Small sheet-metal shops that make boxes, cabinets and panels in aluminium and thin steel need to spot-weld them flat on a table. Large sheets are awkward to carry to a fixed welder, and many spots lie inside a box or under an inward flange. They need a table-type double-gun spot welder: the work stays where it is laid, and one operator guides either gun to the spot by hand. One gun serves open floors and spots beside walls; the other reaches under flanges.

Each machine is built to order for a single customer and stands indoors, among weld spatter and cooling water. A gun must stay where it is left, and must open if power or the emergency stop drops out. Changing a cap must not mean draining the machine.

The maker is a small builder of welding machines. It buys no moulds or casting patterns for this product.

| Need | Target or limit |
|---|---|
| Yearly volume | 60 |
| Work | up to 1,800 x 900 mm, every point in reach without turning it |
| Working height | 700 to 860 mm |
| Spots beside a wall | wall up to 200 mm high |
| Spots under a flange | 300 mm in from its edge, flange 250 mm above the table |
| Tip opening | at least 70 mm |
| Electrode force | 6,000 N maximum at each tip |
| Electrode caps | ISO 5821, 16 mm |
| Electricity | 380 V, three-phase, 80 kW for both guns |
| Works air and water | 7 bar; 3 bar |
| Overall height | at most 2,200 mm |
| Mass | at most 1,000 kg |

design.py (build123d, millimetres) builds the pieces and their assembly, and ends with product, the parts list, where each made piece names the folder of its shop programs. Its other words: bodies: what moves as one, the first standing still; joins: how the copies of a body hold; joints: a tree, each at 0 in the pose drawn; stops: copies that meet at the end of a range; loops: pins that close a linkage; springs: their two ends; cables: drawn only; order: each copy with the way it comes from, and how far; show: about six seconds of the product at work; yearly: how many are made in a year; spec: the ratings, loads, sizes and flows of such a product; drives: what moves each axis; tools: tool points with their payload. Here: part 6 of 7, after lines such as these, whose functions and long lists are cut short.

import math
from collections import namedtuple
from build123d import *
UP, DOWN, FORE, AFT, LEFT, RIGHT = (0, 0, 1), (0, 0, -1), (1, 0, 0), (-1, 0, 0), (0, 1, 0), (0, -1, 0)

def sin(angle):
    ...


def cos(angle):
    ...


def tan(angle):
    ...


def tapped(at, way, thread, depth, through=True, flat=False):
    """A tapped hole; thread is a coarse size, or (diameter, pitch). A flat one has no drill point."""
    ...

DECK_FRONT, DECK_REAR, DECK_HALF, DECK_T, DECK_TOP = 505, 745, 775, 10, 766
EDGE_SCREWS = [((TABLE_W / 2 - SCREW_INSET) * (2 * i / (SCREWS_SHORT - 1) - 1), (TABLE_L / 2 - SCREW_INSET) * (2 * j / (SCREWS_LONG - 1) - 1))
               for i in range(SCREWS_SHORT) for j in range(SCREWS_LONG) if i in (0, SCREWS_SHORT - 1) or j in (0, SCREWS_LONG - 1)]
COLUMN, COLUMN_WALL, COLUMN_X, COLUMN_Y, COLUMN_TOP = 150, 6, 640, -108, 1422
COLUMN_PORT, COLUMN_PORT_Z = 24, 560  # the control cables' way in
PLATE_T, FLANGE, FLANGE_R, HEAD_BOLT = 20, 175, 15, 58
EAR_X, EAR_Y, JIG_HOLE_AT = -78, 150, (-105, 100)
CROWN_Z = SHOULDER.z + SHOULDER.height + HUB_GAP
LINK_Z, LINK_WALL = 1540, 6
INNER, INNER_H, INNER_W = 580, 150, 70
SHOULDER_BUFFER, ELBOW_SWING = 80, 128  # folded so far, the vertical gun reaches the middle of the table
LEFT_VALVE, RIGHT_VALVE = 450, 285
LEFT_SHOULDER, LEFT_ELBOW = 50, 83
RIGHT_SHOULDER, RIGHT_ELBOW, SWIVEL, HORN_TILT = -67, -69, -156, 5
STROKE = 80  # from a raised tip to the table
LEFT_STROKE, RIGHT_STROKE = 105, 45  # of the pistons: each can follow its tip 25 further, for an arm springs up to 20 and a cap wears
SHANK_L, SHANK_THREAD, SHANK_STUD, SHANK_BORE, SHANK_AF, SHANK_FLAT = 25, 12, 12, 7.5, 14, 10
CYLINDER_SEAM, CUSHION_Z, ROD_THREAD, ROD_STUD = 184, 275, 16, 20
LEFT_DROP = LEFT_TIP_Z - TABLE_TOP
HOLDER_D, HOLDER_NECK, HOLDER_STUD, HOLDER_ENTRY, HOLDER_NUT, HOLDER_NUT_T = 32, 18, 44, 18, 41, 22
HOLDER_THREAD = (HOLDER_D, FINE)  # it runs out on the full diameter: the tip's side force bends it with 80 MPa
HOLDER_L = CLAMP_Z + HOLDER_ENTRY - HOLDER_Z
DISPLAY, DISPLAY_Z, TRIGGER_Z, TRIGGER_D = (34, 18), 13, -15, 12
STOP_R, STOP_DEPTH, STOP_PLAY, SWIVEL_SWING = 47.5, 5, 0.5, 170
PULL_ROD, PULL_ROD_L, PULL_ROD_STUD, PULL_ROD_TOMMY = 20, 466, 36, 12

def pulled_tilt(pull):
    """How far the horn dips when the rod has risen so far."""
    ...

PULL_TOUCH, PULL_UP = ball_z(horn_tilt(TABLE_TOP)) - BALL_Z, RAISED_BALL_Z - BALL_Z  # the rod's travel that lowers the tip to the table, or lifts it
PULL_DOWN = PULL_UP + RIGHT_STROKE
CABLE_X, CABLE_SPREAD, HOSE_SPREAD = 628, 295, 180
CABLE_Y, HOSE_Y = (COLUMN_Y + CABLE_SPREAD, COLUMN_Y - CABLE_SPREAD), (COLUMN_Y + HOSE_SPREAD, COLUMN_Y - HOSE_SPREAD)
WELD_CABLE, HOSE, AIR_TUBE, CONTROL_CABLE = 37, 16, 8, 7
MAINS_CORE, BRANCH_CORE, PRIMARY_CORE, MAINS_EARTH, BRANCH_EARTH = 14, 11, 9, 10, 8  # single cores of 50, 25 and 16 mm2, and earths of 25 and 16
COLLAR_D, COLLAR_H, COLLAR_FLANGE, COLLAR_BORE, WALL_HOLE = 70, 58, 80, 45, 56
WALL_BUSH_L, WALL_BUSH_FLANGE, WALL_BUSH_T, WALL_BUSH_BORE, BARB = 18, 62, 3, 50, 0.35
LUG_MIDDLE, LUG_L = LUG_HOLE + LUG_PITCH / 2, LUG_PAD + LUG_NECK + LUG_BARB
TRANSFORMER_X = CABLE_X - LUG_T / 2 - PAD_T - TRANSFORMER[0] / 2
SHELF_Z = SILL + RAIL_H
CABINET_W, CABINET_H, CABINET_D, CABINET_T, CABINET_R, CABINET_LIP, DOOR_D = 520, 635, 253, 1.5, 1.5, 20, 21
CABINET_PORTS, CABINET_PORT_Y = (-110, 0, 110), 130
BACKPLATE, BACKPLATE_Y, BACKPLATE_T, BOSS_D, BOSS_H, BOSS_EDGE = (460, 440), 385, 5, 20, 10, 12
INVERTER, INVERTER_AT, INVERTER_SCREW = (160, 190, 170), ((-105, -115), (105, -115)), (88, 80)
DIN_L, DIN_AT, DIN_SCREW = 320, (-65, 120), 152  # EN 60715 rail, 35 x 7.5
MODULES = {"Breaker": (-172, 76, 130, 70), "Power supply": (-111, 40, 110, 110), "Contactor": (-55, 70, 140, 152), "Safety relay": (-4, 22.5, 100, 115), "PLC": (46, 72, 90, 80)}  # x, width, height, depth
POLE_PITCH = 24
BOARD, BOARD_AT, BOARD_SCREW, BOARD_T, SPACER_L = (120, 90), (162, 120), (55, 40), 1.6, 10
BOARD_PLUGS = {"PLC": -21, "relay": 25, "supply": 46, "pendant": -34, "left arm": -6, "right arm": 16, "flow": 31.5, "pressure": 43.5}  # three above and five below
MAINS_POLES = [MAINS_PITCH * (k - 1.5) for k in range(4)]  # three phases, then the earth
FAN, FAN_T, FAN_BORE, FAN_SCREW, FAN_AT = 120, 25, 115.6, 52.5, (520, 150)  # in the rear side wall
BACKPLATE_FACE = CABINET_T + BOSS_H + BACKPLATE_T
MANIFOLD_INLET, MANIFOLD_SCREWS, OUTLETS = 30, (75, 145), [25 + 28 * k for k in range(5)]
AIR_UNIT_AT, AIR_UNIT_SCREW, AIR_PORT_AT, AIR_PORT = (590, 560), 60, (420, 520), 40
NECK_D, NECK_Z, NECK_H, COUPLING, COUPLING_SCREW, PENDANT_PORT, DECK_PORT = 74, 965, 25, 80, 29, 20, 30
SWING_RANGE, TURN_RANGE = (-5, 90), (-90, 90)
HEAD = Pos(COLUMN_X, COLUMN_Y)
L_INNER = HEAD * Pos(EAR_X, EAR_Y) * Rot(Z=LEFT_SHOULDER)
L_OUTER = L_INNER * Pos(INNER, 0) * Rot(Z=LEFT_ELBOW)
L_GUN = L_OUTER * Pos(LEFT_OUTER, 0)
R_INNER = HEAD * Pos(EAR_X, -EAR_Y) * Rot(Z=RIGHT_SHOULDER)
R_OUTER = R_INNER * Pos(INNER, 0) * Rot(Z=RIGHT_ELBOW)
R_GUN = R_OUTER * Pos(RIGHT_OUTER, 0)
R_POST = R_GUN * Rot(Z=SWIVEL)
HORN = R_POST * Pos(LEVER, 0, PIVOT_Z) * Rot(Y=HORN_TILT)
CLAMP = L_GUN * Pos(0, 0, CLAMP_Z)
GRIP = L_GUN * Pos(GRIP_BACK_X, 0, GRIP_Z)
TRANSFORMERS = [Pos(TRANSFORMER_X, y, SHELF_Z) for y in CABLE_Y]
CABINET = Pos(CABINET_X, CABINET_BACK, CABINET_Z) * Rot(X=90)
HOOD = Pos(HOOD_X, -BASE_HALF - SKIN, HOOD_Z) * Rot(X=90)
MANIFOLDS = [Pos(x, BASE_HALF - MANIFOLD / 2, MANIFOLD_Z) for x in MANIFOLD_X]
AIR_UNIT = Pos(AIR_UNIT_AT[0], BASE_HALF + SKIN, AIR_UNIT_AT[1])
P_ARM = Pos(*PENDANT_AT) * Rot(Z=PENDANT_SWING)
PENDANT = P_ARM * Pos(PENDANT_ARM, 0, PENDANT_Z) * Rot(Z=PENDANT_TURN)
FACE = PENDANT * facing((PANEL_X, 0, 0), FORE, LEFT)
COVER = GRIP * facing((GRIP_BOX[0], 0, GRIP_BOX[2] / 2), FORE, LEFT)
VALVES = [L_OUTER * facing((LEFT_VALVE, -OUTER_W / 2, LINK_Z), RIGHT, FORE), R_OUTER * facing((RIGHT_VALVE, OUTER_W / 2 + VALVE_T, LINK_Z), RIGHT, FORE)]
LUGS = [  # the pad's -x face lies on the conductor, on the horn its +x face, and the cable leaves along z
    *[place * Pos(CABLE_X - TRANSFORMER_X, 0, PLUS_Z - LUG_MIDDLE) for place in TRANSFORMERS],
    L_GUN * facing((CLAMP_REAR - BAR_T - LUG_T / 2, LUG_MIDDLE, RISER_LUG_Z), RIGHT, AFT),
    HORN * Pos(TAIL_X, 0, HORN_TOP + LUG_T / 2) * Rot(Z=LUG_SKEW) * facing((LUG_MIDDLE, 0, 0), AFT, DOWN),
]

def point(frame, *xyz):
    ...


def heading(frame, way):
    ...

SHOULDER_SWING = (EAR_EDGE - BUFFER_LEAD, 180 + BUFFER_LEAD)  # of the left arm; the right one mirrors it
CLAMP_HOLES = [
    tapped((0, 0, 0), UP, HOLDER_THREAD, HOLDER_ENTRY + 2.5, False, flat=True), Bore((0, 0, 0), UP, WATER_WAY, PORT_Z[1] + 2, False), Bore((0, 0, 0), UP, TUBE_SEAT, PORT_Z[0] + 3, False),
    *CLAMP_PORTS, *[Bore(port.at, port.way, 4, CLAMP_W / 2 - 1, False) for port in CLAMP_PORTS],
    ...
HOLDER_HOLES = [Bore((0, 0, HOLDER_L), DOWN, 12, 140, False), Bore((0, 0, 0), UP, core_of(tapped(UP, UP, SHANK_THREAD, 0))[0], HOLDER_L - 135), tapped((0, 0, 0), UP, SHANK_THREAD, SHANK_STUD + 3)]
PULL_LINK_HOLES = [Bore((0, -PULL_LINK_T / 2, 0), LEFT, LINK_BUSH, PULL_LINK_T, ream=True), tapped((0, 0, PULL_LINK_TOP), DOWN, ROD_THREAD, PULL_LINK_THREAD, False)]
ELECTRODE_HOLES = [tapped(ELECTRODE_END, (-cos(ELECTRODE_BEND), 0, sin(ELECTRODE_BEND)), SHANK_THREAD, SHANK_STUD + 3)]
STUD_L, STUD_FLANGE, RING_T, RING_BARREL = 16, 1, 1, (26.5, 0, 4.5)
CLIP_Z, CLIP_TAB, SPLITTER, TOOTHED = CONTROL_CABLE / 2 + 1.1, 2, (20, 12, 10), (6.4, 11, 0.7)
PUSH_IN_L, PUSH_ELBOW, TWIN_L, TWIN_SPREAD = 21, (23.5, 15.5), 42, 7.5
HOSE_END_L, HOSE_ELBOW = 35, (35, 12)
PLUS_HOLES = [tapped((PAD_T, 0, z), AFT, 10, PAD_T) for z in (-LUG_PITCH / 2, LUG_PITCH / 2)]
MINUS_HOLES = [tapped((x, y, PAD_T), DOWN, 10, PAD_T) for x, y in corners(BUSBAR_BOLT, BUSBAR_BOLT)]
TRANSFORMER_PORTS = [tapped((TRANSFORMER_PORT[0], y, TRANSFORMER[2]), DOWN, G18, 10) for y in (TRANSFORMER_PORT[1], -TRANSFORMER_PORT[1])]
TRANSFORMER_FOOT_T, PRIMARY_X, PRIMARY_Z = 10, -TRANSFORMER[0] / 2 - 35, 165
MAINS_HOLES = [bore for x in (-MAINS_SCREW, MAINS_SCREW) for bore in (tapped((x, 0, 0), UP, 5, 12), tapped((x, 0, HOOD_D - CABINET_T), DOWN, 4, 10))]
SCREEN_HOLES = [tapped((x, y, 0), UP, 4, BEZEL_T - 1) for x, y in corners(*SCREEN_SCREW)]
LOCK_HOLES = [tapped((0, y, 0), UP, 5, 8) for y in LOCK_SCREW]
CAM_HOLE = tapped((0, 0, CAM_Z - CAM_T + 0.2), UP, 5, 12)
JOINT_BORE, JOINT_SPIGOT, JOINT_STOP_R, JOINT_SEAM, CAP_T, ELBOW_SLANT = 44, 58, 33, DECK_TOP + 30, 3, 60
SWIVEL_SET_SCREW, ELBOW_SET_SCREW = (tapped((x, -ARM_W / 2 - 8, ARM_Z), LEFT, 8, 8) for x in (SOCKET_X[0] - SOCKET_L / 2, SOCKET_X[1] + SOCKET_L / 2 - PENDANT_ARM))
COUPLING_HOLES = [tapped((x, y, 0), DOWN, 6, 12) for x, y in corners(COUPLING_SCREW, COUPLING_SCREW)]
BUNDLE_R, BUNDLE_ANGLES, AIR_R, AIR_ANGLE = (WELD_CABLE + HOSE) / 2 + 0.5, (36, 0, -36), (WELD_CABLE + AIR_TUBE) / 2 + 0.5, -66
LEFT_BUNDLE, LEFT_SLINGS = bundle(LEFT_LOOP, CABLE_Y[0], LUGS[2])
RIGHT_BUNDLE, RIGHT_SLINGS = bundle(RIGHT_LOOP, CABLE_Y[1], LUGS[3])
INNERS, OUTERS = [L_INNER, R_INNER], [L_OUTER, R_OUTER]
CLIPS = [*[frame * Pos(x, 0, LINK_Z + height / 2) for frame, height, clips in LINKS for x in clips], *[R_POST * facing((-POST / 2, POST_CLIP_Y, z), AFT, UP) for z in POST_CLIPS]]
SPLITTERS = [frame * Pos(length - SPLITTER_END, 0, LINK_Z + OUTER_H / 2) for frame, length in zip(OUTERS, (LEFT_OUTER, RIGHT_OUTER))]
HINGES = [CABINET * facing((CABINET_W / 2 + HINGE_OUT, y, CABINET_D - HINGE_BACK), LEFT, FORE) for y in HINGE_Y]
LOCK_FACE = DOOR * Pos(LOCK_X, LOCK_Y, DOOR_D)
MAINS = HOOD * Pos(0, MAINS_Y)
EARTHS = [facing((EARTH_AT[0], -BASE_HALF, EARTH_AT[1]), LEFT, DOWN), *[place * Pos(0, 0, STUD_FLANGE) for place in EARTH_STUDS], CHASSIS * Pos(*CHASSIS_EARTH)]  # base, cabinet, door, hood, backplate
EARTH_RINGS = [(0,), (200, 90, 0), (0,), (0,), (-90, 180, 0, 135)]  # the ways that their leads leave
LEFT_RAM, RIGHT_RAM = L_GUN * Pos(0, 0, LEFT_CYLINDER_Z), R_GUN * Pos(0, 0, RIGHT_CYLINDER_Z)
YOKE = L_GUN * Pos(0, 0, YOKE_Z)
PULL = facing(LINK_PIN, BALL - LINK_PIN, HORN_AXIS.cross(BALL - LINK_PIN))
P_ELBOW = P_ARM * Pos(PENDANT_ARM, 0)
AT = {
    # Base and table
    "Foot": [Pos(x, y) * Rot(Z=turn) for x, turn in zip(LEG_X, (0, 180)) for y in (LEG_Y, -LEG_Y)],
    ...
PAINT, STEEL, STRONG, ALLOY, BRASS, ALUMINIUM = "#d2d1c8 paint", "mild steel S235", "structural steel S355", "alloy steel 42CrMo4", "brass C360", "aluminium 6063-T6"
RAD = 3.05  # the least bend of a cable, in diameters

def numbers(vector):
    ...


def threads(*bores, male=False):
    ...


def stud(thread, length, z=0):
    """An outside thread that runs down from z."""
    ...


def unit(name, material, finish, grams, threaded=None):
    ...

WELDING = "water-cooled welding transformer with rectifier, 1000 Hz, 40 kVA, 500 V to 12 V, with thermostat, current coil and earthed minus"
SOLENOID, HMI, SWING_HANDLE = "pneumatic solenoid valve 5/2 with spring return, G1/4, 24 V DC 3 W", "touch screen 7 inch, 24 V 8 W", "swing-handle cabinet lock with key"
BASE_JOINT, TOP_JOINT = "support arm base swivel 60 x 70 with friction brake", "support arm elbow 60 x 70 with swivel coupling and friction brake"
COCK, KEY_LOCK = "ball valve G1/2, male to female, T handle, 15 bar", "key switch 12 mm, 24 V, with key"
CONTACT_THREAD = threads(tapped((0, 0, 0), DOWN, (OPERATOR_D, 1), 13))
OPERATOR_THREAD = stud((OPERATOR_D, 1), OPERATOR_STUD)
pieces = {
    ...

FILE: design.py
    "Transformer": unit(WELDING, "aluminium", "#3b5f8a paint", 40000, threads(*TRANSFORMER_PORTS)),
    "Plus pad": unit(WELDING, "copper", "copper", 540, threads(*PLUS_HOLES)),
    "Minus pad": unit(WELDING, "copper", "copper", 810, threads(*MINUS_HOLES)),
    "Shunt": unit("laminated copper shunt, L-shaped, 80 x 12", "copper", "copper", 2550),
    "Mains block": unit("feed-through terminal block, 4 poles, 400 V 192 A, 70 mm2, with cover posts", "bakelite", "black plastic", 780, threads(*MAINS_HOLES)),
    "Inverter": unit("air-cooled welding inverter, 380 V in, 1000 Hz 500 V 800 A out, with weld timer and 80 A input fuses", "aluminium", "#54585c paint", 7500),
    "DIN rail": unit(f"top-hat rail EN 60715, 35 x 7.5 x {DIN_L}", "steel", "zinc steel", 112),
    "Breaker": unit("moulded-case circuit breaker, 3 poles, 400 V 160 A, instant trip at 1600 A, with rail clip", "PA6", "light grey plastic", 1100),
    "Contactor": unit("contactor, 3 poles, 400 V 160 A AC-1, coil 24 V DC 6 W with suppressor, mirror contact, with rail clip", "PA6", "dark grey plastic", 2200),
    "Safety relay": unit("safety relay, two channels with cross-short detection, monitored reset, 3 contacts of 6 A, 24 V 2 W, with rail clip", "PA6", "#e8c41a plastic", 200),
    "Power supply": unit("power supply 380 V to 24 V 2.5 A, fused, with rail clip", "aluminium", "aluminium", 450),
    "PLC": unit("PLC, 24 V 6 W, 12 inputs and 8 outputs, with rail clip", "ABS", "light grey plastic", 300),
    "Screen": unit(HMI, "ABS", "#a9abb3 plastic", 520, threads(*SCREEN_HOLES)),
    "Screen glass": unit(HMI, "glass", "#dfe6f2 paint", 50),
    "Lamp": unit("signal lamp head 22 mm, LED 24 V, red", "PC", "#c8283c plastic", 12, OPERATOR_THREAD),
    "Start button": unit("push button head 22 mm, green", "PC", "#1f7a5a plastic", 14, OPERATOR_THREAD),
    "Selector": unit("selector switch head 22 mm, 2 positions", "PA6", "black plastic", 16, OPERATOR_THREAD),
    "Stop button": unit("emergency stop button head 22 mm, 40 mm, twist release", "PC", "#c8283c plastic", 30, OPERATOR_THREAD),
    "Contact block": unit("mounting nut with contact block for 22 mm heads, 24 V 6 A", "PA6", "black plastic", 35, CONTACT_THREAD),
    "Stop contacts": unit("mounting nut with two positively opening contacts for 22 mm heads, 24 V 6 A", "PA6", "black plastic", 45, CONTACT_THREAD),
    "Legend plate": unit("legend plate for 22 mm heads", "ABS", "black plastic", 0.7),
    "Key switch": unit(KEY_LOCK, "zinc", "nickel", 16),
    "Pendant key": unit(KEY_LOCK, "brass", "black plastic", 8),
    "Spare key": unit("spare key", "brass", "nickel", 8),
    "Key ring": unit("split key ring 18", "spring steel", "nickel", 0.6),
    "Display": unit("snap-in programme display, 2 digits, 24 V", "PC", "#4a2430 plastic", 14),
    "Trigger": unit("push button 12 mm, momentary, 24 V", "brass", "nickel", 9, stud((TRIGGER_D, 1), 12)),
    "Trigger nut": unit("hex lock nut M12x1, 15 across flats, 2.5 high", "brass", "nickel", 2, threads(tapped((0, 0, 0), UP, (TRIGGER_D, 1), 2.5))),
    "Handle switch": unit("handlebar push button with strap clip, 22 mm, 24 V", "PA6", "light grey plastic", 20),
    "Hinge foot": unit("weld-on lift-off hinge with leaves, barrel 10 x 50", STEEL, PAINT, 18),
    "Hinge head": unit("weld-on lift-off hinge with leaves, barrel 10 x 50", STEEL, PAINT, 11),
    "Lock body": unit(SWING_HANDLE, "zinc", "black paint", 150, threads(*LOCK_HOLES)),
    "Lock handle": unit(SWING_HANDLE, "zinc", "black paint", 110, threads(CAM_HOLE)),
    "Lock key": unit(SWING_HANDLE, "brass", "black plastic", 8),
    "Lock cam": unit("lock cam 52 mm, 8 mm square", "steel", "zinc steel", 27),
    "Hole plug": unit("snap-in hole plug 22", "PA6", "#deddd6 plastic", 1.5),
    "Swivel foot": unit(BASE_JOINT, "aluminium A380", "#dcdcda paint", 560),
    "Swivel head": unit(BASE_JOINT, "aluminium A380", "#dcdcda paint", 950, threads(SWIVEL_SET_SCREW)),
    "Swivel cap": unit(BASE_JOINT, "ABS", "#2a2a2c plastic", 18),
    "Arm elbow": unit(TOP_JOINT, "aluminium A380", "#dcdcda paint", 1300, threads(ELBOW_SET_SCREW)),
    "Elbow cap": unit(TOP_JOINT, "ABS", "#2a2a2c plastic", 20),
    "Joint screw": unit(TOP_JOINT, "steel", "blackened steel", 2),
    "Coupling": unit(TOP_JOINT, "aluminium A380", "#dcdcda paint", 800, threads(*COUPLING_HOLES)),
}
pieces["Gun clamp"]["threads"] = threads(*CLAMP_HOLES)
pieces["Electrode holder"]["threads"] = threads(*HOLDER_HOLES) + stud(HOLDER_THREAD, HOLDER_STUD, HOLDER_L)
pieces["Shank"]["threads"] = stud(SHANK_THREAD, SHANK_STUD - 3, SHANK_L + SHANK_STUD)
pieces["Bent electrode"]["threads"] = threads(*ELECTRODE_HOLES)
pieces["Pull link"]["threads"] = threads(*PULL_LINK_HOLES)
pieces["Pull rod"]["threads"] = stud(ROD_THREAD, PULL_ROD_STUD - 4, -4) + stud(ROD_THREAD, ROD_STUD - 4, PULL_ROD_L + ROD_STUD)


# Bodies and joins. "Buffer 1 3" names those copies, "Buffer" all of them
def copies(*entries):
    found = []
    for entry in entries:
        name = entry.rstrip("0123456789 ")
        found += [f"{name}-{k}" for k in entry[len(name):].split() or range(1, len(AT[name]) + 1)]
    return found


def hub_side(joint, k):
    """What turns with the hub of arm k."""
    return [f"{joint} hub {k}", f"{joint} bearing cup {2 * k - 1} {2 * k}"]


def inner_link(k):
    pair, eyes = f"{2 * k - 1} {2 * k}", f"{3 * k - 2} {3 * k - 1}"
    return [*hub_side("Shoulder", k), *[f"{name} {k}" for name in ("Inner link", "Buffer")], *[f"Elbow {name} {k}" for name in ("fork", "buffer", "pin", "spacer", "support washer", "washer", "nipple", "drag screw")],
            *[f"{name} {pair}" for name in ("Elbow bearing cone", "Elbow seal", "Elbow nut", "Buffer washer", "Buffer screw")], f"Drag pad {k + 2}", f"Drag spring {k + 2}",
            *[f"{name} {4 * k - 3} {4 * k - 2}" for name in ("Cable clip", "Clip screw")], *[f"{name} {eyes}" for name in ("Eye screw", "Cable spring", "Cable ring")]]


def outer_link(k):
    return [*hub_side("Elbow", k), *[f"{name} {4 * k - 1} {4 * k}" for name in ("Cable clip", "Clip screw")], *[f"{name} {3 * k}" for name in ("Eye screw", "Cable spring", "Cable ring")],
            f"Valve {k}", f"Valve coil {k}", f"Valve screw {2 * k - 1} {2 * k}", f"Lead splitter {k}", f"Clip screw {10 + k}"]


bodies = {name: copies(*entries) for name, entries in {
    "frame": ["Column"],
    "left inner": inner_link(1),
    "left outer": [*outer_link(1), "Left outer link", "Gun block", "Gun top plate", "Gun floor plate", "Guide sleeve", "Guide screw", "Ram bush", "Guide bush", "Wiper", "Left cylinder", "Left reed switch", "Left cylinder screw",
                   "Grip standoff", "Grip plate", "Grip housing", "Grip washer", "Grip screw", "Grip gland", "Grip gland nut", "Grip cover", "Cover screw", "Display", "Trigger", "Trigger nut", "Twin fitting", "Valve fitting 1 2",
                   "Exhaust throttle", "Silencer 1", "Cylinder fitting"],
    "left ram": ["Left piston rod", "Yoke", "Yoke screw", "Guide rod", "Ram", "Ram pin", "Insulating cup", "Gun clamp", "Clamp screw", "Riser", "Riser washer", "Riser bolt", "Water tube", "Electrode holder", "Holder nut",
                 "Shank 1", "Electrode cap 1", "Cable terminal 3", "Cable ferrule 3", "Terminal washer 5 6", "Terminal bolt 5 6", "Terminal elbow 3", "Gun elbow 1 2"],
    "right inner": inner_link(2),
    "right outer": [*outer_link(2), "Right outer link", "Swivel housing", "Cylinder plate", "Swivel bearing cup", "Swivel seal", "Stop pin", "Right cylinder", "Right reed switch", "Right cylinder screw", "Valve fitting 3 4 5",
                    "Silencer 2 3", "Throttle elbow", "Swivel drag screw", "Drag pad 5", "Drag spring 5"],
    "right post": ["Spindle", "Spindle nut", "Swivel bearing cone", "Gun post", "Cheek", "Horn pin", "Pin shim", "Circlip 1", "Cable clip 9 10", "Clip screw 9 10", "Eye screw 7", "Balance spring"],
    "right rod": ["Right piston rod", "Ball stud"],
    "pull link": ["Pull link", "Link bush", "Pull rod", "Rod nut", "Ball socket"],
    "horn": ["Horn", "Pivot bush", "Link pin", "Circlip 2", "Water plug", "Plug seal", "Inner tube", "Bent electrode", "Electrode seal", "Electrode screw", "Shank 2", "Electrode cap 2", "Handle block", "Horn handle",
             "Handle plug", "Handle screw", "Handle switch", "Insulating eye", "Cable terminal 4", "Cable ferrule 4", "Terminal washer 7 8", "Horn bolt", "Terminal elbow 4", "Gun elbow 3 4"],
    "pendant arm": ["Swivel head", "Swivel cap", "Pendant arm", "Arm screw", "Arm elbow", "Elbow cap", "Joint screw 1 2"],
    "pendant": ["Coupling", "Coupling screw", "Pendant floor", "Pendant side", "Pendant roof", "Pendant corner", "Handle bracket", "Bracket screw", "Pendant handle", "Pendant front", "Pendant back", "Pendant screw",
                "Pendant handle screw", "Pendant grommet", "Screen", "Screen glass", "Screen screw", "Lamp", "Start button", "Selector", "Stop button", "Contact block", "Stop contacts", "Legend plate",
                "Joint screw 3 4", "Key corner", "Key switch", "Pendant key", "Key ring 2", "Spare key 2"],
    "door": ["Door", "Hinge head", "Lock body", "Lock screw", "Lock key", "Key ring 1", "Spare key 1", "Earth stud 2", "Earth washer 3", "Ring terminal 5", "Earth nut 3"],
    "supply valve": ["Water valve handle 1"],
    "return valve": ["Water valve handle 2"],
    "latch": ["Lock handle", "Lock cam", "Cam screw"],
    "table post": ["Table post"],
    "deck post": ["Deck post"],
}.items()}


def joined(how, *pairs):
    """Each copy of the first with its share of the second's copies."""
    found = []
    for first, second in pairs:
        a, b = copies(first), copies(second)
        count = max(len(a), len(b))
        found += [[a[k * len(a) // count], b[k * len(b) // count], how] for k in range(count)]
    return found


joins = [  # screws on the arms and guns go in with thread locker, and air and water threads with sealant
    *joined("weld", ("Foot 1 2", "Front leg"), ("Foot 3 4", "Rear leg"), ("Front rail", "Front leg 1"), ("Front rail", "Front leg 2"), ("End rail", "Front leg"), ("End rail", "Rear leg"),
            ("Left rear rail", "Rear leg 1"), ("Right rear rail", "Rear leg 2"), ("Left rear rail", "Column"), ("Right rear rail", "Column"), ("Lower spine", "Front rail 1"), ("Upper spine", "Front rail 2"),
            ("Lower spine", "Column"), ("Upper spine", "Column"), ("Shelf", "Front rail 1"), ("Shelf 1", "Left rear rail 1"), ("Shelf 2", "Right rear rail 1"),
            ("Front skin", "Front leg"), ("Front skin", "Front rail"), ("Left skin", "End rail 1 2"), ("Right skin", "End rail 3 4"), ("Left skin", "Front leg 1"), ("Left skin", "Rear leg 1"),
            ("Right skin", "Front leg 2"), ("Right skin", "Rear leg 2"), ("Deck", "Rear leg"), ("Deck", "Left rear rail 2"), ("Deck", "Right rear rail 2"), ("Deck", "Column"), ("Hood floor", "Right skin"), ("Gusset", "Deck"), ("Gusset", "Column"),
            ("Column stub", "Column"), ("Column flange", "Column"), ("Frame long side 1", "End rail 2 4"), ("Frame long side 1", "Upper spine"), ("Frame long side 1", "Frame short side"),
            ("Frame long side 2", "Frame short side"), ("Table rib", "Frame long side 1"), ("Table rib", "Frame long side 2"), ("Table rib 2 3 4", "Front rail 2"), ("Table rib 5 1", "End rail 2 4"), ("Table bed", "Frame long side"),
            ("Table bed", "Frame short side"), ("Table bed", "Table rib"), ("Head post", "Head plate"), ("Head post", "Crown plate"), ("Inner link", "Shoulder hub"), ("Inner link", "Elbow fork"),
            ("Left outer link", "Elbow hub 1"), ("Right outer link", "Elbow hub 2"), ("Left outer link", "Gun block"),
            ("Gun top plate", "Gun block"), ("Gun floor plate", "Gun block"), ("Grip standoff", "Gun block"), ("Grip standoff", "Grip plate"), ("Right outer link", "Swivel housing"),
            ("Cylinder plate", "Swivel housing"), ("Gun post", "Spindle"), ("Cheek", "Gun post"), ("Cabinet end", "Cabinet wrapper"), ("Cabinet hanger", "Cabinet wrapper"),
            ("Backplate boss", "Cabinet wrapper"), ("Hinge foot", "Cabinet wrapper"), ("Hinge head", "Door"), ("Earth stud 1", "Cabinet wrapper"), ("Earth stud 2", "Door"), ("Earth stud 3", "Hood"), ("Hood side", "Hood")),
    *joined("press", ("Head dowel", "Column flange"), ("Swivel bearing cone", "Spindle"), ("Shoulder bearing cup", "Shoulder hub"), ("Elbow bearing cup", "Elbow hub"), ("Swivel bearing cup", "Swivel housing"),
            ("Swivel seal", "Swivel housing"), ("Stop pin", "Swivel housing"), ("Ram pin", "Yoke"), ("Ram pin", "Ram"), ("Ram bush", "Guide sleeve"), ("Guide bush", "Guide sleeve"), ("Wiper", "Guide sleeve"),
            ("Insulating cup", "Ram"), ("Electrode cap", "Shank"), ("Link bush", "Pull link"), ("Pivot bush", "Horn"), ("Horn pin", "Cheek 1"), ("Link pin", "Horn"),
            ("Inner tube", "Water plug"), ("Handle plug", "Horn handle")),
    *joined("glue", ("Pendant corner 1", "Pendant floor"), ("Key corner", "Pendant floor"), ("Pendant corner 2 3", "Pendant roof"), ("Key corner", "Pendant side 1"), ("Pendant corner 2", "Pendant side 1"),
            ("Pendant corner 1 3", "Pendant side 2"), ("Key switch", "Key corner")),  # epoxy
    *joined("crimp", ("Cable ferrule", "Cable terminal"), ("Rivet nut 1 2 3 4", "Shelf 1"), ("Rivet nut 5 6 7 8", "Shelf 2"), ("Rivet nut 9 10", "Front leg 2"), ("Rivet nut 11 12", "End rail 3 4")),
    *joined("clamp", ("Gun clamp", "Insulating cup"), ("Horn", "Bent electrode"), ("Handle switch", "Horn handle")),
    *joined("snap", ("Circlip 1", "Horn pin"), ("Circlip 2", "Link pin"), ("Display", "Grip cover"), ("Hole plug", "Cabinet wrapper"), ("Air grommet", "Left skin"),
            ("Cable collar", "Deck"), ("Deck bush", "Deck"), ("Wall bush", "Cabinet wrapper"), ("Column grommet", "Column"), ("Head grommet", "Crown plate"),
            ("Deck grommet", "Deck"), ("Pendant grommet", "Pendant floor"), *[(name, "DIN rail") for name in MODULES]),
    *joined("solder", ("Water tube", "Gun clamp")),  # tin-silver
    *joined("linked", ("Cable spring", "Eye screw 1 2 3 4 5 6"), ("Cable ring", "Cable spring"), ("Key ring 1", "Lock key"), ("Key ring 2", "Pendant key"), ("Spare key", "Key ring")),
]


# Joints
def joint(name, kind, on, moves, place, span, way=UP, **more):
    return {"name": name, "type": kind, "on": on, "moves": moves, "at": numbers(place.position), "axis": numbers(heading(place, way)), "range": [round(end, 2) for end in span], **more}


def arm_joints(side, k, inner, outer, shoulder, elbow, first, room):
    return [joint(f"{side} shoulder", "hinge", "frame", f"{side} inner", inner * Pos(0, 0, LINK_Z), shoulder, holds_by=[f"Drag pad-{k}", f"Shoulder hub-{k}"], after={**first, f"{side} elbow": -elbow}),
            joint(f"{side} elbow", "hinge", f"{side} inner", f"{side} outer", outer * Pos(0, 0, LINK_Z), (-ELBOW_SWING - elbow, ELBOW_SWING - elbow), holds_by=[f"Drag pad-{k + 2}", f"Elbow hub-{k}"],
                  after={**first, **room})]


LEFT_LIFT, DOOR_SWING = STROKE - LEFT_DROP, 200
LEFT_UP, RIGHT_UP, BOTH_DOWN = {"left feed": LEFT_LIFT}, {"right feed": round(PULL_UP, 2)}, {"left feed": -LEFT_DROP, "right feed": round(PULL_TOUCH, 2)}
LEFT_CLEAR, RIGHT_CLEAR = {"left elbow": -30}, {"swivel": 150}  # only beside the table can a piston run to its end
joints = [
    *arm_joints("left", 1, L_INNER, L_OUTER, [end - LEFT_SHOULDER for end in SHOULDER_SWING], LEFT_ELBOW, LEFT_UP, {"left shoulder": -30, "pendant swing": 60}),
    joint("left feed", "slide", "left outer", "left ram", YOKE, (LEFT_LIFT - LEFT_STROKE, LEFT_LIFT), after=LEFT_CLEAR),
    *arm_joints("right", 2, R_INNER, R_OUTER, [-end - RIGHT_SHOULDER for end in reversed(SHOULDER_SWING)], RIGHT_ELBOW, RIGHT_UP, {"right shoulder": 25}),
    joint("swivel", "hinge", "right outer", "right post", AT["Swivel housing"][0], (-SWIVEL_SWING - SWIVEL, SWIVEL_SWING - SWIVEL), holds_by=["Drag pad-5", "Spindle-1"], after=RIGHT_UP),
    joint("right feed", "slide", "right outer", "right rod", RIGHT_RAM, (PULL_UP, PULL_DOWN), after=RIGHT_CLEAR),
    joint("link", "hinge", "horn", "pull link", PULL, (-17, 6), LEFT),
    joint("horn", "hinge", "right post", "horn", HORN, [pulled_tilt(pull) - HORN_TILT for pull in (PULL_UP, PULL_DOWN)], LEFT, after=RIGHT_CLEAR),
    joint("pendant swing", "hinge", "frame", "pendant arm", P_ARM * Pos(0, 0, JOINT_SEAM), SWING_RANGE, holds_by=["Swivel foot-1", "Swivel head-1"]),
    joint("pendant turn", "hinge", "pendant arm", "pendant", P_ELBOW * Pos(0, 0, NECK_Z), TURN_RANGE, holds_by=["Arm elbow-1", "Coupling-1"], after={"pendant swing": 45}),
    joint("door", "hinge", "frame", "door", HINGES[0], (0, DOOR_SWING), lifts_off=True, holds_by="hand", after={"latch": 90}),
    joint("latch", "hinge", "door", "latch", LOCK_FACE, (0, 90), holds_by=["Lock body-1", "Lock handle-1"]),
    *[joint(name, "hinge", "frame", name, AT["Water valve handle"][k], (0, 90), AFT, holds_by=[f"Water valve-{k + 1}", f"Water valve handle-{k + 1}"]) for k, name in enumerate(("supply valve", "return valve"))],
    joint("table post", "slide", "frame", "table post", AT["Table post"][0], (0, 100), FORE, loose=True),
    joint("deck post", "slide", "frame", "deck post", AT["Deck post"][0], (0, 150), RIGHT, loose=True),
]
ENDS = {"left shoulder": ("Buffer-1", "Crown plate-1"), "left elbow": ("Left outer link-1", "Elbow buffer-1"), "right shoulder": ("Buffer-2", "Crown plate-1"), "right elbow": ("Right outer link-1", "Elbow buffer-2"),
        "left feed": ("Left piston rod-1", "Left cylinder-1"), "right feed": ("Right piston rod-1", "Right cylinder-1"), "swivel": ("Stop pin-1", "Spindle-1"),
        "pendant swing": ("Swivel head-1", "Swivel foot-1"), "pendant turn": ("Coupling-1", "Arm elbow-1")}
stops = [{"joint": j["name"], "at": end, "between": list(ENDS[j["name"]])} for j in joints if j["name"] in ENDS for end in j["range"]]


# Order of assembly
def put(*entries, way=UP, travel=60):
    """One step for each entry and each way that its copies come from; the way counts in the piece's own axes."""
    steps = []
    for entry in entries:
        ways = {}
        for copy in copies(entry):
            name, k = copy.rsplit("-", 1)
            ways.setdefault(tuple(numbers(heading(AT[name][int(k) - 1], way))), []).append(copy)
        steps += [{"put": names, "from": list(source), "travel": travel} for source, names in ways.items()]
    return steps


def singly(*entries, way=UP, travel=60):
    """Where there is only room for one at a time."""
    return [step for copy in copies(*entries) for step in put(" ".join(copy.rsplit("-", 1)), way=way, travel=travel)]


def reached(entry, *path):
    """From the open rear of the base, round what stands in the way."""
    return [{"put": [copy], "path": [list(move) for move in (*path, (500, 0, 0))]} for copy in copies(entry)]


def round_corner(frame, entries, *moves):
    """From its place outward, in that frame's axes."""
    return [{"put": copies(*entries), "path": [numbers(heading(frame, move)) for move in moves]}]


def together(*entries, way=UP, travel=60):
    """The parts of one bought unit."""
    return [{**put(entries[0], way=way, travel=travel)[0], "put": copies(*entries)}]


def group(name, place, way, travel, *steps):
    return [{"group": name, "steps": [step for some in steps for step in some]}, {"put": [f"@{name}"], "from": numbers(heading(place, way)), "travel": travel}]


def hooked(*entries):
    return [{"put": [copy], "in_place": "opened"} for copy in copies(*entries)]


def earthing(k):
    """Washer, rings and nut of one earth point; the backplate's has a screw."""
    first = sum(len(turns) for turns in EARTH_RINGS[:k - 1])
    return [f"Earth washer {k}", *[f"Ring terminal {first + n + 1}" for n in range(len(EARTH_RINGS[k - 1]))], f"Earth nut {k}" if k < len(EARTHS) else "Earth screw 2"]


def bearing(joint_, n):
    return together(f"{joint_} bearing cup {n}", f"{joint_} bearing cone {n}")


def hub_steps(joint_, k):
    """Grease keeps the loose rings in place until the pin is in."""
    return [*bearing(joint_, 2 * k - 1), *put(f"{joint_} spacer {k}", travel=140), *bearing(joint_, 2 * k), *put(f"{joint_} seal {2 * k - 1} {2 * k}"), *put(f"{joint_} support washer {k}", way=DOWN)]


def drag_steps(n, screw):
    return put(f"Drag pad {n}", f"Drag spring {n}", screw, travel=35)


def pin_steps(joint_, k):
    return [*put(f"{joint_} pin {k}", travel=260), *put(f"{joint_} washer {k}", f"{joint_} nut {2 * k - 1}", f"{joint_} nut {2 * k}", f"{joint_} nipple {k}", travel=35),
            *drag_steps(k + 2 * (joint_ == "Elbow"), f"{joint_} drag screw {k}")]


def inner_steps(k):
    clips, pair = f"{4 * k - 3} {4 * k - 2}", f"{2 * k - 1} {2 * k}"
    return [*group(f"inner link {k}", INNERS[k - 1], FORE, 150, put(f"Shoulder hub {k}"), put(f"Inner link {k}", f"Elbow fork {k}", f"Elbow buffer {k}", way=FORE, travel=120), put(f"Buffer washer {pair}", f"Buffer screw {pair}"),
                   hub_steps("Shoulder", k), put(f"Buffer {k}", f"Cable clip {clips}", f"Clip screw {clips}", f"Eye screw {3 * k - 2} {3 * k - 1}")), *pin_steps("Shoulder", k)]


def outer_steps(k):
    clips, way = f"{4 * k - 1} {4 * k}", (UP, DOWN)[k - 1]
    return [*hub_steps("Elbow", k), *put(f"Cable clip {clips}", f"Lead splitter {k}", f"Clip screw {clips} {10 + k}", f"Eye screw {3 * k}"),
            *group(f"valve {k}", VALVES[k - 1], way, 60, together(f"Valve {k}", f"Valve coil {k}"), put(*(("Twin fitting", "Valve fitting 1 2", "Exhaust throttle"), ("Valve fitting 3 4 5", "Silencer 2 3"))[k - 1])),
            *put(f"Valve screw {2 * k - 1} {2 * k}")]


order = [
    *put("Foot 1", "Front leg 1"), *put("Front rail", way=AFT), *put("Front leg 2", way=RIGHT), *put("Foot 2", way=AFT, travel=160), *put("End rail", "Lower spine", "Upper spine", "Shelf", way=FORE),
    *put("Rear leg", "Column", way=FORE), *put("Foot 3 4", way=AFT, travel=160), *put("Left rear rail", "Right rear rail", way=RIGHT, travel=120),
    *put("Deck", travel=750), *put("Gusset", way=FORE), *put("Column stub", way=FORE), *put("Column flange", "Front skin", "Right skin"), *put("Left skin", way=DOWN), *put("Hood floor", way=LEFT),
    *put("Frame long side 1", "Table rib", "Frame long side 2", "Frame short side", "Table bed"), *put("Rivet nut"), *reached("Column grommet", (-30, 0, 0), (0, 110, 0)),
    *[step for k in (1, 2) for step in group(f"transformer {k}", TRANSFORMERS[k - 1], FORE, 650, together(f"Transformer {k}", f"Plus pad {k}", f"Minus pad {k}"),
                                              put(f"Cable terminal {k}", way=FORE), put(f"Cable ferrule {k}", f"Terminal washer {2 * k - 1} {2 * k}", f"Terminal bolt {2 * k - 1} {2 * k}", f"Terminal elbow {k}", f"Transformer elbow {2 * k - 1} {2 * k}"))],
    *put("Transformer bolt"), *singly("Shunt", way=AFT, travel=120), *singly("Shunt washer 1 2 3 4 9 10 11 12", "Shunt bolt 1 2 3 4 9 10 11 12", travel=35),
    *put("Table insulation"), *group("table", Pos(), UP, 260, put("Table plate"), put("Busbar", way=DOWN), put("Busbar washer", "Busbar screw")),

    *[step for name in ("Table sleeve", "Table washer", "Table screw") for k in range(1, len(EDGE_SCREWS) + 1) for step in (reached(f"{name} {k}", (0, 0, -110)) if k in (20, 23) else put(f"{name} {k}"))],
    *singly("Shunt washer 5 6 7 8 13 14 15 16"), *reached("Shunt bolt 5 6 7 8 13 14 15 16", (-40, 0, 0), (0, 85, 0)),
    *[step for k in (1, 2) for step in group(f"manifold {k}", MANIFOLDS[k - 1], RIGHT, 100, put(f"Manifold {k}", "Hose end " + " ".join(str(5 * k - n) for n in range(5)), ("Manifold plug", "Flow switch")[k - 1], travel=160))],
    *put("Manifold screw"), *together("Water valve", "Water valve handle"), *put("Hose tail", "Air grommet"),
    *group("air unit", AIR_UNIT, LEFT, 60, put("Air unit", "Air plug", "Air unit fitting")), *singly("Air unit screw", "Air unit nut"),
    *put("Mains block"), *reached("Mains screw", (0, 100, 0)), *put("Mains gland", travel=30), *put("Mains gland nut", travel=12),
    *group("hood", HOOD, UP, 70, put("Hood"), put("Hood side 1", way=DOWN), put("Hood side 2", "Earth stud 3", *earthing(4))), *singly("Earth screw 1", *earthing(1), "Hood screw", "Cable collar", "Deck bush", "Deck grommet", travel=70),
    *group("cabinet", CABINET, UP, 400, put("Cabinet wrapper"), put("Cabinet end", way=RIGHT), put("Cabinet hanger", "Hinge foot", way=DOWN), put("Backplate boss", "Earth stud 1", "Wall bush", *earthing(2), travel=270),
           put("Blanking plate", "Blanking screw", "Hole plug"),
           group("chassis", CABINET, UP, 280, put("Backplate", "Inverter", "Inverter screw", "DIN rail", "Rail screw", "Board spacer", "Interface board", "Board screw", *earthing(5), travel=180), put(*MODULES)),
           put("Backplate screw", travel=260), round_corner(CABINET, ("Fan frame", "Fan rotor"), (-40, 0, 0), (0, 0, 220)), put("Fan screw"),
           group("door", CABINET, UP, 0, put("Door", "Hinge head", "Earth stud 2", *earthing(3)), together("Lock body", "Lock handle", "Lock key"), put("Lock screw"), put("Lock cam", way=DOWN), put("Cam screw"))[:1],
           [{"put": ["@door"], "path": [[0, 0, 20], [15, 0, 0], [0, -80, 0]]}]),
    *put("Cabinet bolt"),
    *together("Swivel foot", "Swivel head", "Swivel cap"), *put("Swivel screw", travel=130), *put("Pendant arm", way=FORE), *together("Arm elbow", "Elbow cap", "Coupling", "Joint screw", way=FORE), *put("Arm screw"),
    *group("pendant", PENDANT, UP, 40, put("Pendant floor", "Pendant grommet"), put("Pendant corner 1", way=RIGHT), put("Key corner", way=DOWN), together("Key switch", "Pendant key"), put("Pendant side 2"), put("Pendant side 1", way=DOWN),
           group("pendant roof", PENDANT, UP, 40, put("Pendant roof"), put("Pendant corner 2", way=RIGHT), put("Pendant corner 3", way=DOWN)),
           put("Handle bracket", way=LEFT), put("Bracket screw", travel=45), put("Pendant handle", travel=260), put("Pendant handle screw")),
    *put("Coupling screw", travel=45),
    *group("pendant front", FACE, UP, 70, put("Pendant front"), together("Screen", "Screen glass"), put("Screen screw", "Legend plate", "Lamp", "Start button", "Selector", "Stop button"), put("Contact block", "Stop contacts", way=DOWN)),
    *put("Pendant back", "Pendant screw"),
    *put("Head dowel"), *group("head", HEAD, UP, 60, put("Head plate", "Head post", "Crown plate", "Head grommet")), *singly("Head washer", "Head bolt"),
    *inner_steps(1), *inner_steps(2),
    *group("left outer link", L_OUTER, UP, 0, put("Elbow hub 1"), put("Left outer link", "Gun block", way=FORE), put("Gun top plate"), put("Gun floor plate", way=DOWN), put("Grip standoff", "Grip plate"), outer_steps(1),
           group("guide", L_GUN, DOWN, 120, put("Guide sleeve", "Ram bush 2", "Guide bush"), put("Ram bush 1", way=DOWN), put("Wiper")), put("Guide screw", travel=120),
           group("left drive", L_GUN, UP, 480, together("Left cylinder", "Left piston rod", "Left reed switch"), put("Cylinder fitting", "Silencer 1"),
                 group("yoke", L_GUN, LEFT, 60, put("Guide rod", "Yoke", "Yoke screw"), put("Ram", way=DOWN), put("Ram pin"))),
           put("Left cylinder screw", travel=330), put("Insulating cup", way=DOWN),
           group("left gun", L_GUN, DOWN, 60, put("Gun clamp"), put("Water tube", way=DOWN),
                 group("holder", L_GUN, DOWN, 300, put("Electrode holder", "Holder nut"), put("Shank 1", "Electrode cap 1", way=DOWN)), put("Gun elbow 1 2"), put("Riser", way=AFT), put("Riser washer", "Riser bolt"),
                 put("Cable terminal 3", way=FORE), put("Cable ferrule 3", "Terminal washer 5 6", "Terminal bolt 5 6", "Terminal elbow 3")),
           put("Clamp screw"), put("Grip housing", way=FORE), put("Grip washer", "Grip screw", travel=110), put("Grip gland"), round_corner(GRIP, ["Grip gland nut"], (0, 0, -20), (80, 0, 0)),
           group("grip cover", COVER, UP, 40, put("Grip cover", "Display", "Trigger", "Trigger nut")), put("Cover screw"))[:1],
    {"put": ["@left outer link"], "from": numbers(heading(L_INNER, FORE)), "travel": 100}, *pin_steps("Elbow", 1),
    *group("right outer link", R_INNER, FORE, 100, put("Elbow hub 2"), put("Right outer link", "Swivel housing", way=FORE), put("Cylinder plate"), outer_steps(2), bearing("Swivel", 1), bearing("Swivel", 2), put("Swivel seal", "Stop pin", way=DOWN),
           group("post", R_POST, DOWN, 150, put("Spindle"), put("Gun post", way=DOWN), put("Cheek 1", way=DOWN), put("Cheek 2"), put("Cable clip 9 10", "Clip screw 9 10", "Eye screw 7")),
           put("Spindle nut"), drag_steps(5, "Swivel drag screw"),
           group("right drive", R_GUN, UP, 640, together("Right cylinder", "Right piston rod", "Right reed switch"), put("Throttle elbow"), together("Ball stud", "Ball socket", way=DOWN), put("Pull rod", way=DOWN)),
           put("Right cylinder screw", travel=160), put("Rod nut", way=DOWN, travel=120),
           group("horn", R_POST, DOWN, 120, put("Horn"), group("water plug", HORN, FORE, 230, put("Water plug"), put("Plug seal", way=DOWN), [{"put": copies("Inner tube"), "in_place": "threaded"}]),
                 group("electrode", HORN, FORE, 60, put("Bent electrode"), put("Electrode seal", way=DOWN)), put("Electrode screw", "Pivot bush"), put("Shank 2", "Electrode cap 2", way=DOWN), put("Gun elbow 3 4"),
                 group("pull link", R_POST, UP, 60, put("Pull link", "Link bush")), put("Link pin"), put("Circlip 2", way=DOWN)),
           put("Horn pin", travel=100), singly("Pin shim", "Circlip 1", way=DOWN),
           put("Cable terminal 4", travel=130), put("Cable ferrule 4", "Terminal elbow 4"),
           group("handle", HORN, UP, 40, put("Horn handle"), put("Handle switch", way=AFT, travel=80), put("Handle block", way=FORE), put("Handle screw", "Handle plug", "Insulating eye")),
           put("Terminal washer 7 8", "Horn bolt", travel=90), put("Balance spring", way=FORE)),
    *pin_steps("Elbow", 2), *put("Spare key", way=DOWN, travel=30), *hooked("Cable spring", "Cable ring", "Key ring"),
    *put("Rear panel", "Panel washer", "Panel screw"), *put("Table post", way=FORE), *put("Deck post", way=RIGHT, travel=120),
]


# Cables and hoses
def route(body, frame, d, *points):
    """Straight runs between corners, bent as tightly as that cable may be."""
    points = [point(frame, *at) for at in points]
    ways = [(b - a).normalized() for a, b in zip(points, points[1:])]
    through = [(body, points[0], ways[0])]
    for at, before, after in zip(points[1:], ways, ways[1:]):
        reach = RAD * d * tan(before.get_angle(after) / 2)
        through += [(body, at - before * reach, before), (body, at + after * reach, after)]
    return through + [(body, points[-1], ways[-1])]


def at(body, frame, spot, way):
    return [(body, point(frame, *spot), heading(frame, way).normalized())]


def cable(d, finish, *legs):
    through = [station for leg in legs for station in leg]
    through = [b for a, b in zip([None, *through], through) if a is None or (b[1] - a[1]).length > 1]
    return {"d": d, "finish": finish, "through": [[body, numbers(spot), numbers(way)] for body, spot, way in through]}


def beside(stations, radius, angle):
    return [(body, point(place, radius * cos(angle), radius * sin(angle), 0), heading(place, UP)) for body, place, _ in stations]


def tie(body, place):
    """A strap round the bundle."""
    outline = [(AIR_R + AIR_TUBE / 2, AIR_ANGLE - 8), *[(BUNDLE_R + HOSE / 2, 1.3 * angle) for angle in sorted(BUNDLE_ANGLES)], *[(WELD_CABLE / 2, angle) for angle in (120, 180, 240)]]
    spots = [point(place, (r + 2) * cos(angle), (r + 2) * sin(angle), 0) for r, angle in outline]
    return cable(4, "white plastic", [(body, spots[k], (spots[k + 1] - spots[k - 1]).normalized()) for k in range(-2, len(spots) - 1)])


def into_elbow(body, name, k):
    return at(body, AT[name][k - 1], (HOSE_ELBOW[0], 0, HOSE_ELBOW[1]), AFT)


def into_throttle(k):
    return at("right outer", AT["Throttle elbow"][k], (PUSH_ELBOW[0], 0, PUSH_ELBOW[1]), AFT)


def elbow_mouth(name, k):
    return tuple(point(AT[name][k - 1], HOSE_ELBOW[0], 0, HOSE_ELBOW[1]))


def from_manifold(manifold, outlet, rise_y, lane, *onward):
    """A hose leaves its outlet."""
    x, y, z = point(AT["Hose end"][len(OUTLETS) * manifold + outlet], 0, 0, HOSE_END_L)
    return route("frame", WORLD, HOSE, (x, y, z), (x, rise_y, z), (lane[0], rise_y, lane[1]), *onward)


def up_through_deck(lane, side, slot):
    x, y = CABLE_X + slot[0] * (HOSE + 1) / 2, HOSE_Y[side] + slot[1] * (HOSE + 1) / 2
    return (lane[0], y, lane[1]), (x, y, lane[1]), (x, y, DECK_TOP + WALL_BUSH_T)


def gun_hose(finish, manifold, outlet, rise_y, lane, side, slot, angle, *end):
    return cable(HOSE, finish, from_manifold(manifold, outlet, rise_y, lane, *up_through_deck(lane, side, slot)), beside(BUNDLES[side], BUNDLE_R, angle), *end)


def air_supply(side, stations, *end):
    x, y, z = point(AT["Air unit fitting"][side], 0, 0, PUSH_IN_L)
    return cable(AIR_TUBE, ORANGE, route("frame", WORLD, AIR_TUBE, (x, y, z), (AIR_PORT_AT[0], y, z), *up_through_deck((AIR_PORT_AT[0], z), side, (-1, -1))), beside(BUNDLES[side][:stations], AIR_R, AIR_ANGLE), *end)


def inside(*points):
    """Points in the cabinet."""
    return [tuple(point(CABINET, *spot)) for spot in points]


def from_board(plug, lane, slot):
    """From a terminal of the interface board, down the cabinet's side and through its port."""
    x, port = BOARD_AT[0] + BOARD_PLUGS[plug], (CABINET_PORTS[2] + slot[0], CABINET_PORT_Y + slot[1])
    return inside((x, BOARD_EDGE, BOARD_FACE), (x, 430, lane[1]), (lane[0], 430, lane[1]), (lane[0], port[1], lane[1]), (*port, lane[1])), tuple(point(CABINET, *port, 0))


def onto_board(plug):
    return BOARD_AT[0] + BOARD_PLUGS[plug], BOARD_EDGE + BOARD[1] - 4, BOARD_FACE


def control(side, inner, outer):
    """Up the column, over both joints, and along the clips to the splitter."""
    names, sign = (("left inner", "left outer"), ("right inner", "right outer"))[side], 1 - 2 * side
    start, (x, _, z) = from_board(("left arm", "right arm")[side], (225 + 10 * side, BOARD_FACE + 10 * side), (9 * sign, 9))
    y, clips = COLUMN_Y + sign * 5, CLIPS[4 * side:4 * side + 4]
    return cable(CONTROL_CABLE, GREY, route("frame", WORLD, CONTROL_CABLE, *start, (x, y, z), (x, y, COLUMN_PORT_Z), (COLUMN_X, y, COLUMN_PORT_Z), (COLUMN_X, y, CROWN_Z + PLATE_T + 3)),
                 at("frame", HEAD, (EAR_X / 3, sign * EAR_Y / 3, CROWN_Z + 58), (EAR_X, sign * EAR_Y, 0)), at(names[0], inner, (10, 0, CROWN_Z + 58), (3, sign * 2, 0)),
                 at(names[0], inner, (SHOULDER_BUFFER - 10, sign * 8, CROWN_Z + 42), (3, -sign * 0.5, -2.5)),
                 *[at(names[0], clip, (end_, 0, CLIP_Z), FORE) for clip in clips[:2] for end_ in (-8, 8)], at(names[0], inner, (INNER - 5, -sign * 14, CROWN_Z + 26), (3, sign, 0)),
                 *[at(names[1], clips[2], (end_, 0, CLIP_Z), FORE) for end_ in (-8, 8)], at(names[1], SPLITTERS[side], (-SPLITTER[0] / 2, 0, CLIP_Z), FORE))


def to_trigger(side, *end):
    body = ("left outer", "right outer")[side]
    return cable(CONTROL_CABLE, GREY, at(body, SPLITTERS[side], (SPLITTER[0] / 2, 0, CLIP_Z), FORE), at(body, CLIPS[4 * side + 3], (8, 0, CLIP_Z), FORE), *end)


def arch(d, finish, a, b, y):
    """Between two terminals in the cabinet, by way of that height."""
    return cable(d, finish, route("frame", CABINET, d, a, (a[0], y, a[2]), (b[0], y, b[2]), b))


def terminal(name, x, end, z=60):
    middle, _, height, _ = MODULES[name]
    return middle + x, BACKPLATE_Y + DIN_AT[1] + end * height / 2, z


def fan_lead(finish, x, y, z):
    start, wall = terminal("PLC", x, -1, 78), CABINET_W / 2 - CABINET_T - 5
    return cable(3, finish, route("frame", CABINET, 3, start, (start[0], y, start[2]), (wall, y, start[2]), (wall, y, z), (wall, FAN_AT[0] - FAN / 2, z)))


def ring(k, out=0):
    """The mouth of that ring terminal, or a point in line with it."""
    return tuple(point(AT["Ring terminal"][k - 1], RING_BARREL[0] + out, 0, RING_BARREL[2]))


def wire(d, finish, *points):
    return cable(d, finish, route("frame", WORLD, d, *points))


def neck(x, y=None, z=0):
    """Behind the mains block, in the base."""
    spot = point(MAINS, x, z, -20)
    return spot.X, spot.Y if y is None else y, spot.Z


def into_cabinet(slot, lane):
    """Where a core leaves its lane in the base for that place in the first port, and that place in the cabinet."""
    port = CABINET_PORTS[0] + slot[0], CABINET_PORT_Y + slot[1]
    x, _, z = point(CABINET, *port, 0)
    return (x, lane, z), port


def phase(k, lane, slot, depth):
    """From the mains block, in front of the inverter and over the top into the breaker."""
    (turn, port), end = into_cabinet(slot, lane), terminal("Breaker", POLE_PITCH * (1 - k), 1, 50)
    return wire(MAINS_CORE, BLACK, neck(MAINS_POLES[k]), neck(MAINS_POLES[k], lane), (20, lane, neck(0)[2]), turn,
                *inside((*port, depth), (end[0], 330, depth), (end[0], 615, depth), (end[0], 615, end[2]), end))


def branch(x, z, y, front, *onward):
    """From a pole of the contactor, over its top and down to an inverter."""
    start = terminal("Contactor", x, 1, z)
    return wire(BRANCH_CORE, BLACK, *inside(start, (start[0], y, z), (start[0], y, front), *[(start[0] + dx, height, depth) for dx, height, depth in onward]))


def primary(k, d, finish, x, slot, z, aside, pad_z):
    foot, port = BACKPLATE_Y + INVERTER_AT[k][1] - INVERTER[1] / 2, (CABINET_PORTS[1] + slot[0], CABINET_PORT_Y + slot[1])
    (px, _, pz), y = point(CABINET, *port, 0), CABLE_Y[k] + aside
    return wire(d, finish, *inside((x, foot, z), (x, port[1], z), (*port, z)), (px, y, pz), (px, y, SHELF_Z + pad_z), (TRANSFORMER_X + PRIMARY_X, y, SHELF_Z + pad_z))


WORLD, BUNDLES = Pos(), (LEFT_BUNDLE, RIGHT_BUNDLE)
BLACK, RED, GREEN, ORANGE, GREY, EARTH = "black rubber", "#c4444c rubber", "#1d6b52 rubber", "#ee7a55 plastic", "#a9a8a2 plastic", "#9ab53a plastic"
BOARD_EDGE, BOARD_FACE = BACKPLATE_Y + BOARD_AT[1] - BOARD[1] / 2 + 2, BACKPLATE_FACE + SPACER_L + BOARD_T + 4
INVERTER_TOP = BACKPLATE_Y + INVERTER_AT[0][1] + INVERTER[1] / 2
EARTH_TURN, EARTH_PORT = into_cabinet((8, -8), -640)
POLES = (-POLE_PITCH, 0, POLE_PITCH)
PENDANT_START, PENDANT_PORT_AT = from_board("pendant", (215, BOARD_FACE + 30), (0, -7))
FLOW_START, FLOW_PORT = from_board("flow", (245, BOARD_FACE + 20), (14, -8))
PRESSURE_START, PRESSURE_PORT = from_board("pressure", (245, BOARD_FACE + 40), (-14, -8))

# Rails:
#   380 V, three phases, 61 A for each gun and 590 A during its weld: cores of 50 mm2 run from the works to the mains block, the 160 A breaker and the 160 A contactor, and cores of 25 mm2 on to each inverter's fuses.
#     Both guns together draw 122 A, and 1180 A at the peak, which is under the breaker's instant trip.
#   Earth: from the mains block to the base's screw, the hood's stud and the cabinet's; from there to the door's stud and the backplate's screw, and on to both inverters and the power supply. Each transformer has a core beside its primaries.
#   500 V, 1000 Hz, 720 A peak and 80 A on average: two cores of 16 mm2 from each inverter to its transformer. A sensor lead brings the thermostat and the current coil back.
#   12 V DC, 30 kA peak: plus pad, weld cable, gun, work, table plate, busbar, shunt, minus pad. Cup, bushes, nylon eye and sheet insulate it from the frame.
#   24 V, 2.5 A: from the power supply to the PLC (0.25 A), the fan (0.16 A) and, through the board's fuse, to the screen (0.35 A), the flow switch (0.08 A) and the safety relay (0.08 A).
#   24 V, safe: from the safety relay's contacts to the contactor's coil (0.25 A), the PLC's outputs, and the triggers and sensors of both arms. No other 24 V runs in the arms' cables.
# The stop button opens both channels of the safety relay, which drops the contactor and both valves; the guns lift. Only the start button resets it, and only while the contactor's mirror contact is closed.
# Each valve (0.13 A) is switched on both sides, by an output of the PLC and by a driver on the board, so that no single short closes a gun.
# Valve, trigger, reed switch and display share their arm's control cable, from which their leads branch at a splitter. The pendant's cable carries screen, lamp, start button, selector and both stop channels.
# The flow switch (24 V, 0 V and signal) and the pressure switch have a lead each to the board, which hands all inputs to the PLC; the PLC fires the inverters.
# Water runs in five branches between two ball valves: each tip, each weld cable, and the two transformers in a row. 3 bar drives over 30 litres a minute through them, 5 of these through each tip.
cables = [
    # Weld cables, with the red hose that brings their water back and the green pair that cools the tip
    *[cable(WELD_CABLE, BLACK, at("frame", LUGS[k], (0, 0, LUG_L), UP), at("frame", WORLD, (CABLE_X, CABLE_Y[k], DECK_TOP + COLLAR_H), UP), beside(BUNDLES[k], 0, 0), at(body, LUGS[k + 2], (0, 0, LUG_L), DOWN))
      for k, body in enumerate(("left ram", "horn"))],
    gun_hose(GREEN, 0, 4, 565, (520, 545), 0, (-1, 1), BUNDLE_ANGLES[1], at("left ram", CLAMP, (-70, -120, 120), (0, 3, -1)), into_elbow("left ram", "Gun elbow", 1)),
    gun_hose(GREEN, 1, 4, 545, (500, 525), 0, (1, 1), BUNDLE_ANGLES[0], at("left ram", CLAMP, (-115, -40, 65), (0, 3, -1)), into_elbow("left ram", "Gun elbow", 2)),
    gun_hose(RED, 1, 3, 525, (480, 505), 0, (1, -1), BUNDLE_ANGLES[2], into_elbow("left ram", "Terminal elbow", 3)),
    gun_hose(GREEN, 0, 2, 505, (520, 485), 1, (-1, 1), BUNDLE_ANGLES[1], at("horn", HORN, (-310, -52, -20), (5, 3, -3)), at("horn", HORN, (-170, -8, -41), FORE), into_elbow("horn", "Gun elbow", 3)),
    gun_hose(GREEN, 1, 2, 485, (500, 465), 1, (1, 1), BUNDLE_ANGLES[2], at("horn", HORN, (-300, -68, -20), (5, 3, -3)), at("horn", HORN, (-170, -52, -28), FORE), at("horn", HORN, (-40, -52, -42), (6, -1, 0)), into_elbow("horn", "Gun elbow", 4)),
    gun_hose(RED, 1, 1, 465, (480, 485), 1, (1, -1), BUNDLE_ANGLES[0], into_elbow("horn", "Terminal elbow", 4)),
    *[tie(body, place) for body, place, tied in LEFT_BUNDLE + RIGHT_BUNDLE if tied],
    # Water within the base
    cable(HOSE, RED, from_manifold(0, 3, 425, (585, 450), (585, elbow_mouth("Terminal elbow", 1)[1] - 60, 450), (CABLE_X, elbow_mouth("Terminal elbow", 1)[1], 500), elbow_mouth("Terminal elbow", 1))),
    cable(HOSE, RED, from_manifold(0, 1, 445, (460, 445), (460, elbow_mouth("Terminal elbow", 2)[1], 445), (CABLE_X, elbow_mouth("Terminal elbow", 2)[1], 470), elbow_mouth("Terminal elbow", 2))),
    cable(HOSE, GREEN, from_manifold(0, 0, 400, elbow_mouth("Transformer elbow", 1)[::2], elbow_mouth("Transformer elbow", 1))),
    cable(HOSE, GREEN, route("frame", WORLD, HOSE, elbow_mouth("Transformer elbow", 2), elbow_mouth("Transformer elbow", 3))),
    cable(HOSE, GREEN, from_manifold(1, 0, 375, (420, 415), (420, elbow_mouth("Transformer elbow", 4)[1], elbow_mouth("Transformer elbow", 4)[2]), elbow_mouth("Transformer elbow", 4))),
    # Air
    air_supply(0, 6, at("left outer", AT["Valve fitting"][1], (0, 0, PUSH_IN_L), DOWN)),
    air_supply(1, 8, at("right outer", VALVES[1], (90, -150, -60), (-1, 1, 0)), at("right outer", AT["Valve fitting"][4], (0, 0, PUSH_IN_L), DOWN)),
    cable(AIR_TUBE, ORANGE, at("left outer", AT["Valve fitting"][0], (0, 0, PUSH_IN_L), UP), at("left outer", L_OUTER, (510, -28, 1690), (4, 1, 1)), at("left outer", AT["Cylinder fitting"][0], (0, 0, PUSH_IN_L), DOWN)),
    *[cable(AIR_TUBE, ORANGE, at("left outer", AT["Twin fitting"][0], (0, y, TWIN_L), UP), at("left outer", AT["Cylinder fitting"][k], (0, 0, PUSH_IN_L), DOWN)) for y, k in ((-TWIN_SPREAD, 1), (TWIN_SPREAD, 2))],
    cable(AIR_TUBE, ORANGE, at("right outer", AT["Valve fitting"][2], (0, 0, PUSH_IN_L), UP), into_throttle(1)),  # at rest the air stands above the piston: the horn's tail goes down, and its tip up
    cable(AIR_TUBE, ORANGE, at("right outer", AT["Valve fitting"][3], (0, 0, PUSH_IN_L), UP), at("right outer", R_OUTER, (RIGHT_VALVE + 30, 74, 1630), (4, 1, 1)), into_throttle(0)),
    # Control cables of the arms, and the leads that branch from them
    control(0, L_INNER, L_OUTER),
    control(1, R_INNER, R_OUTER),
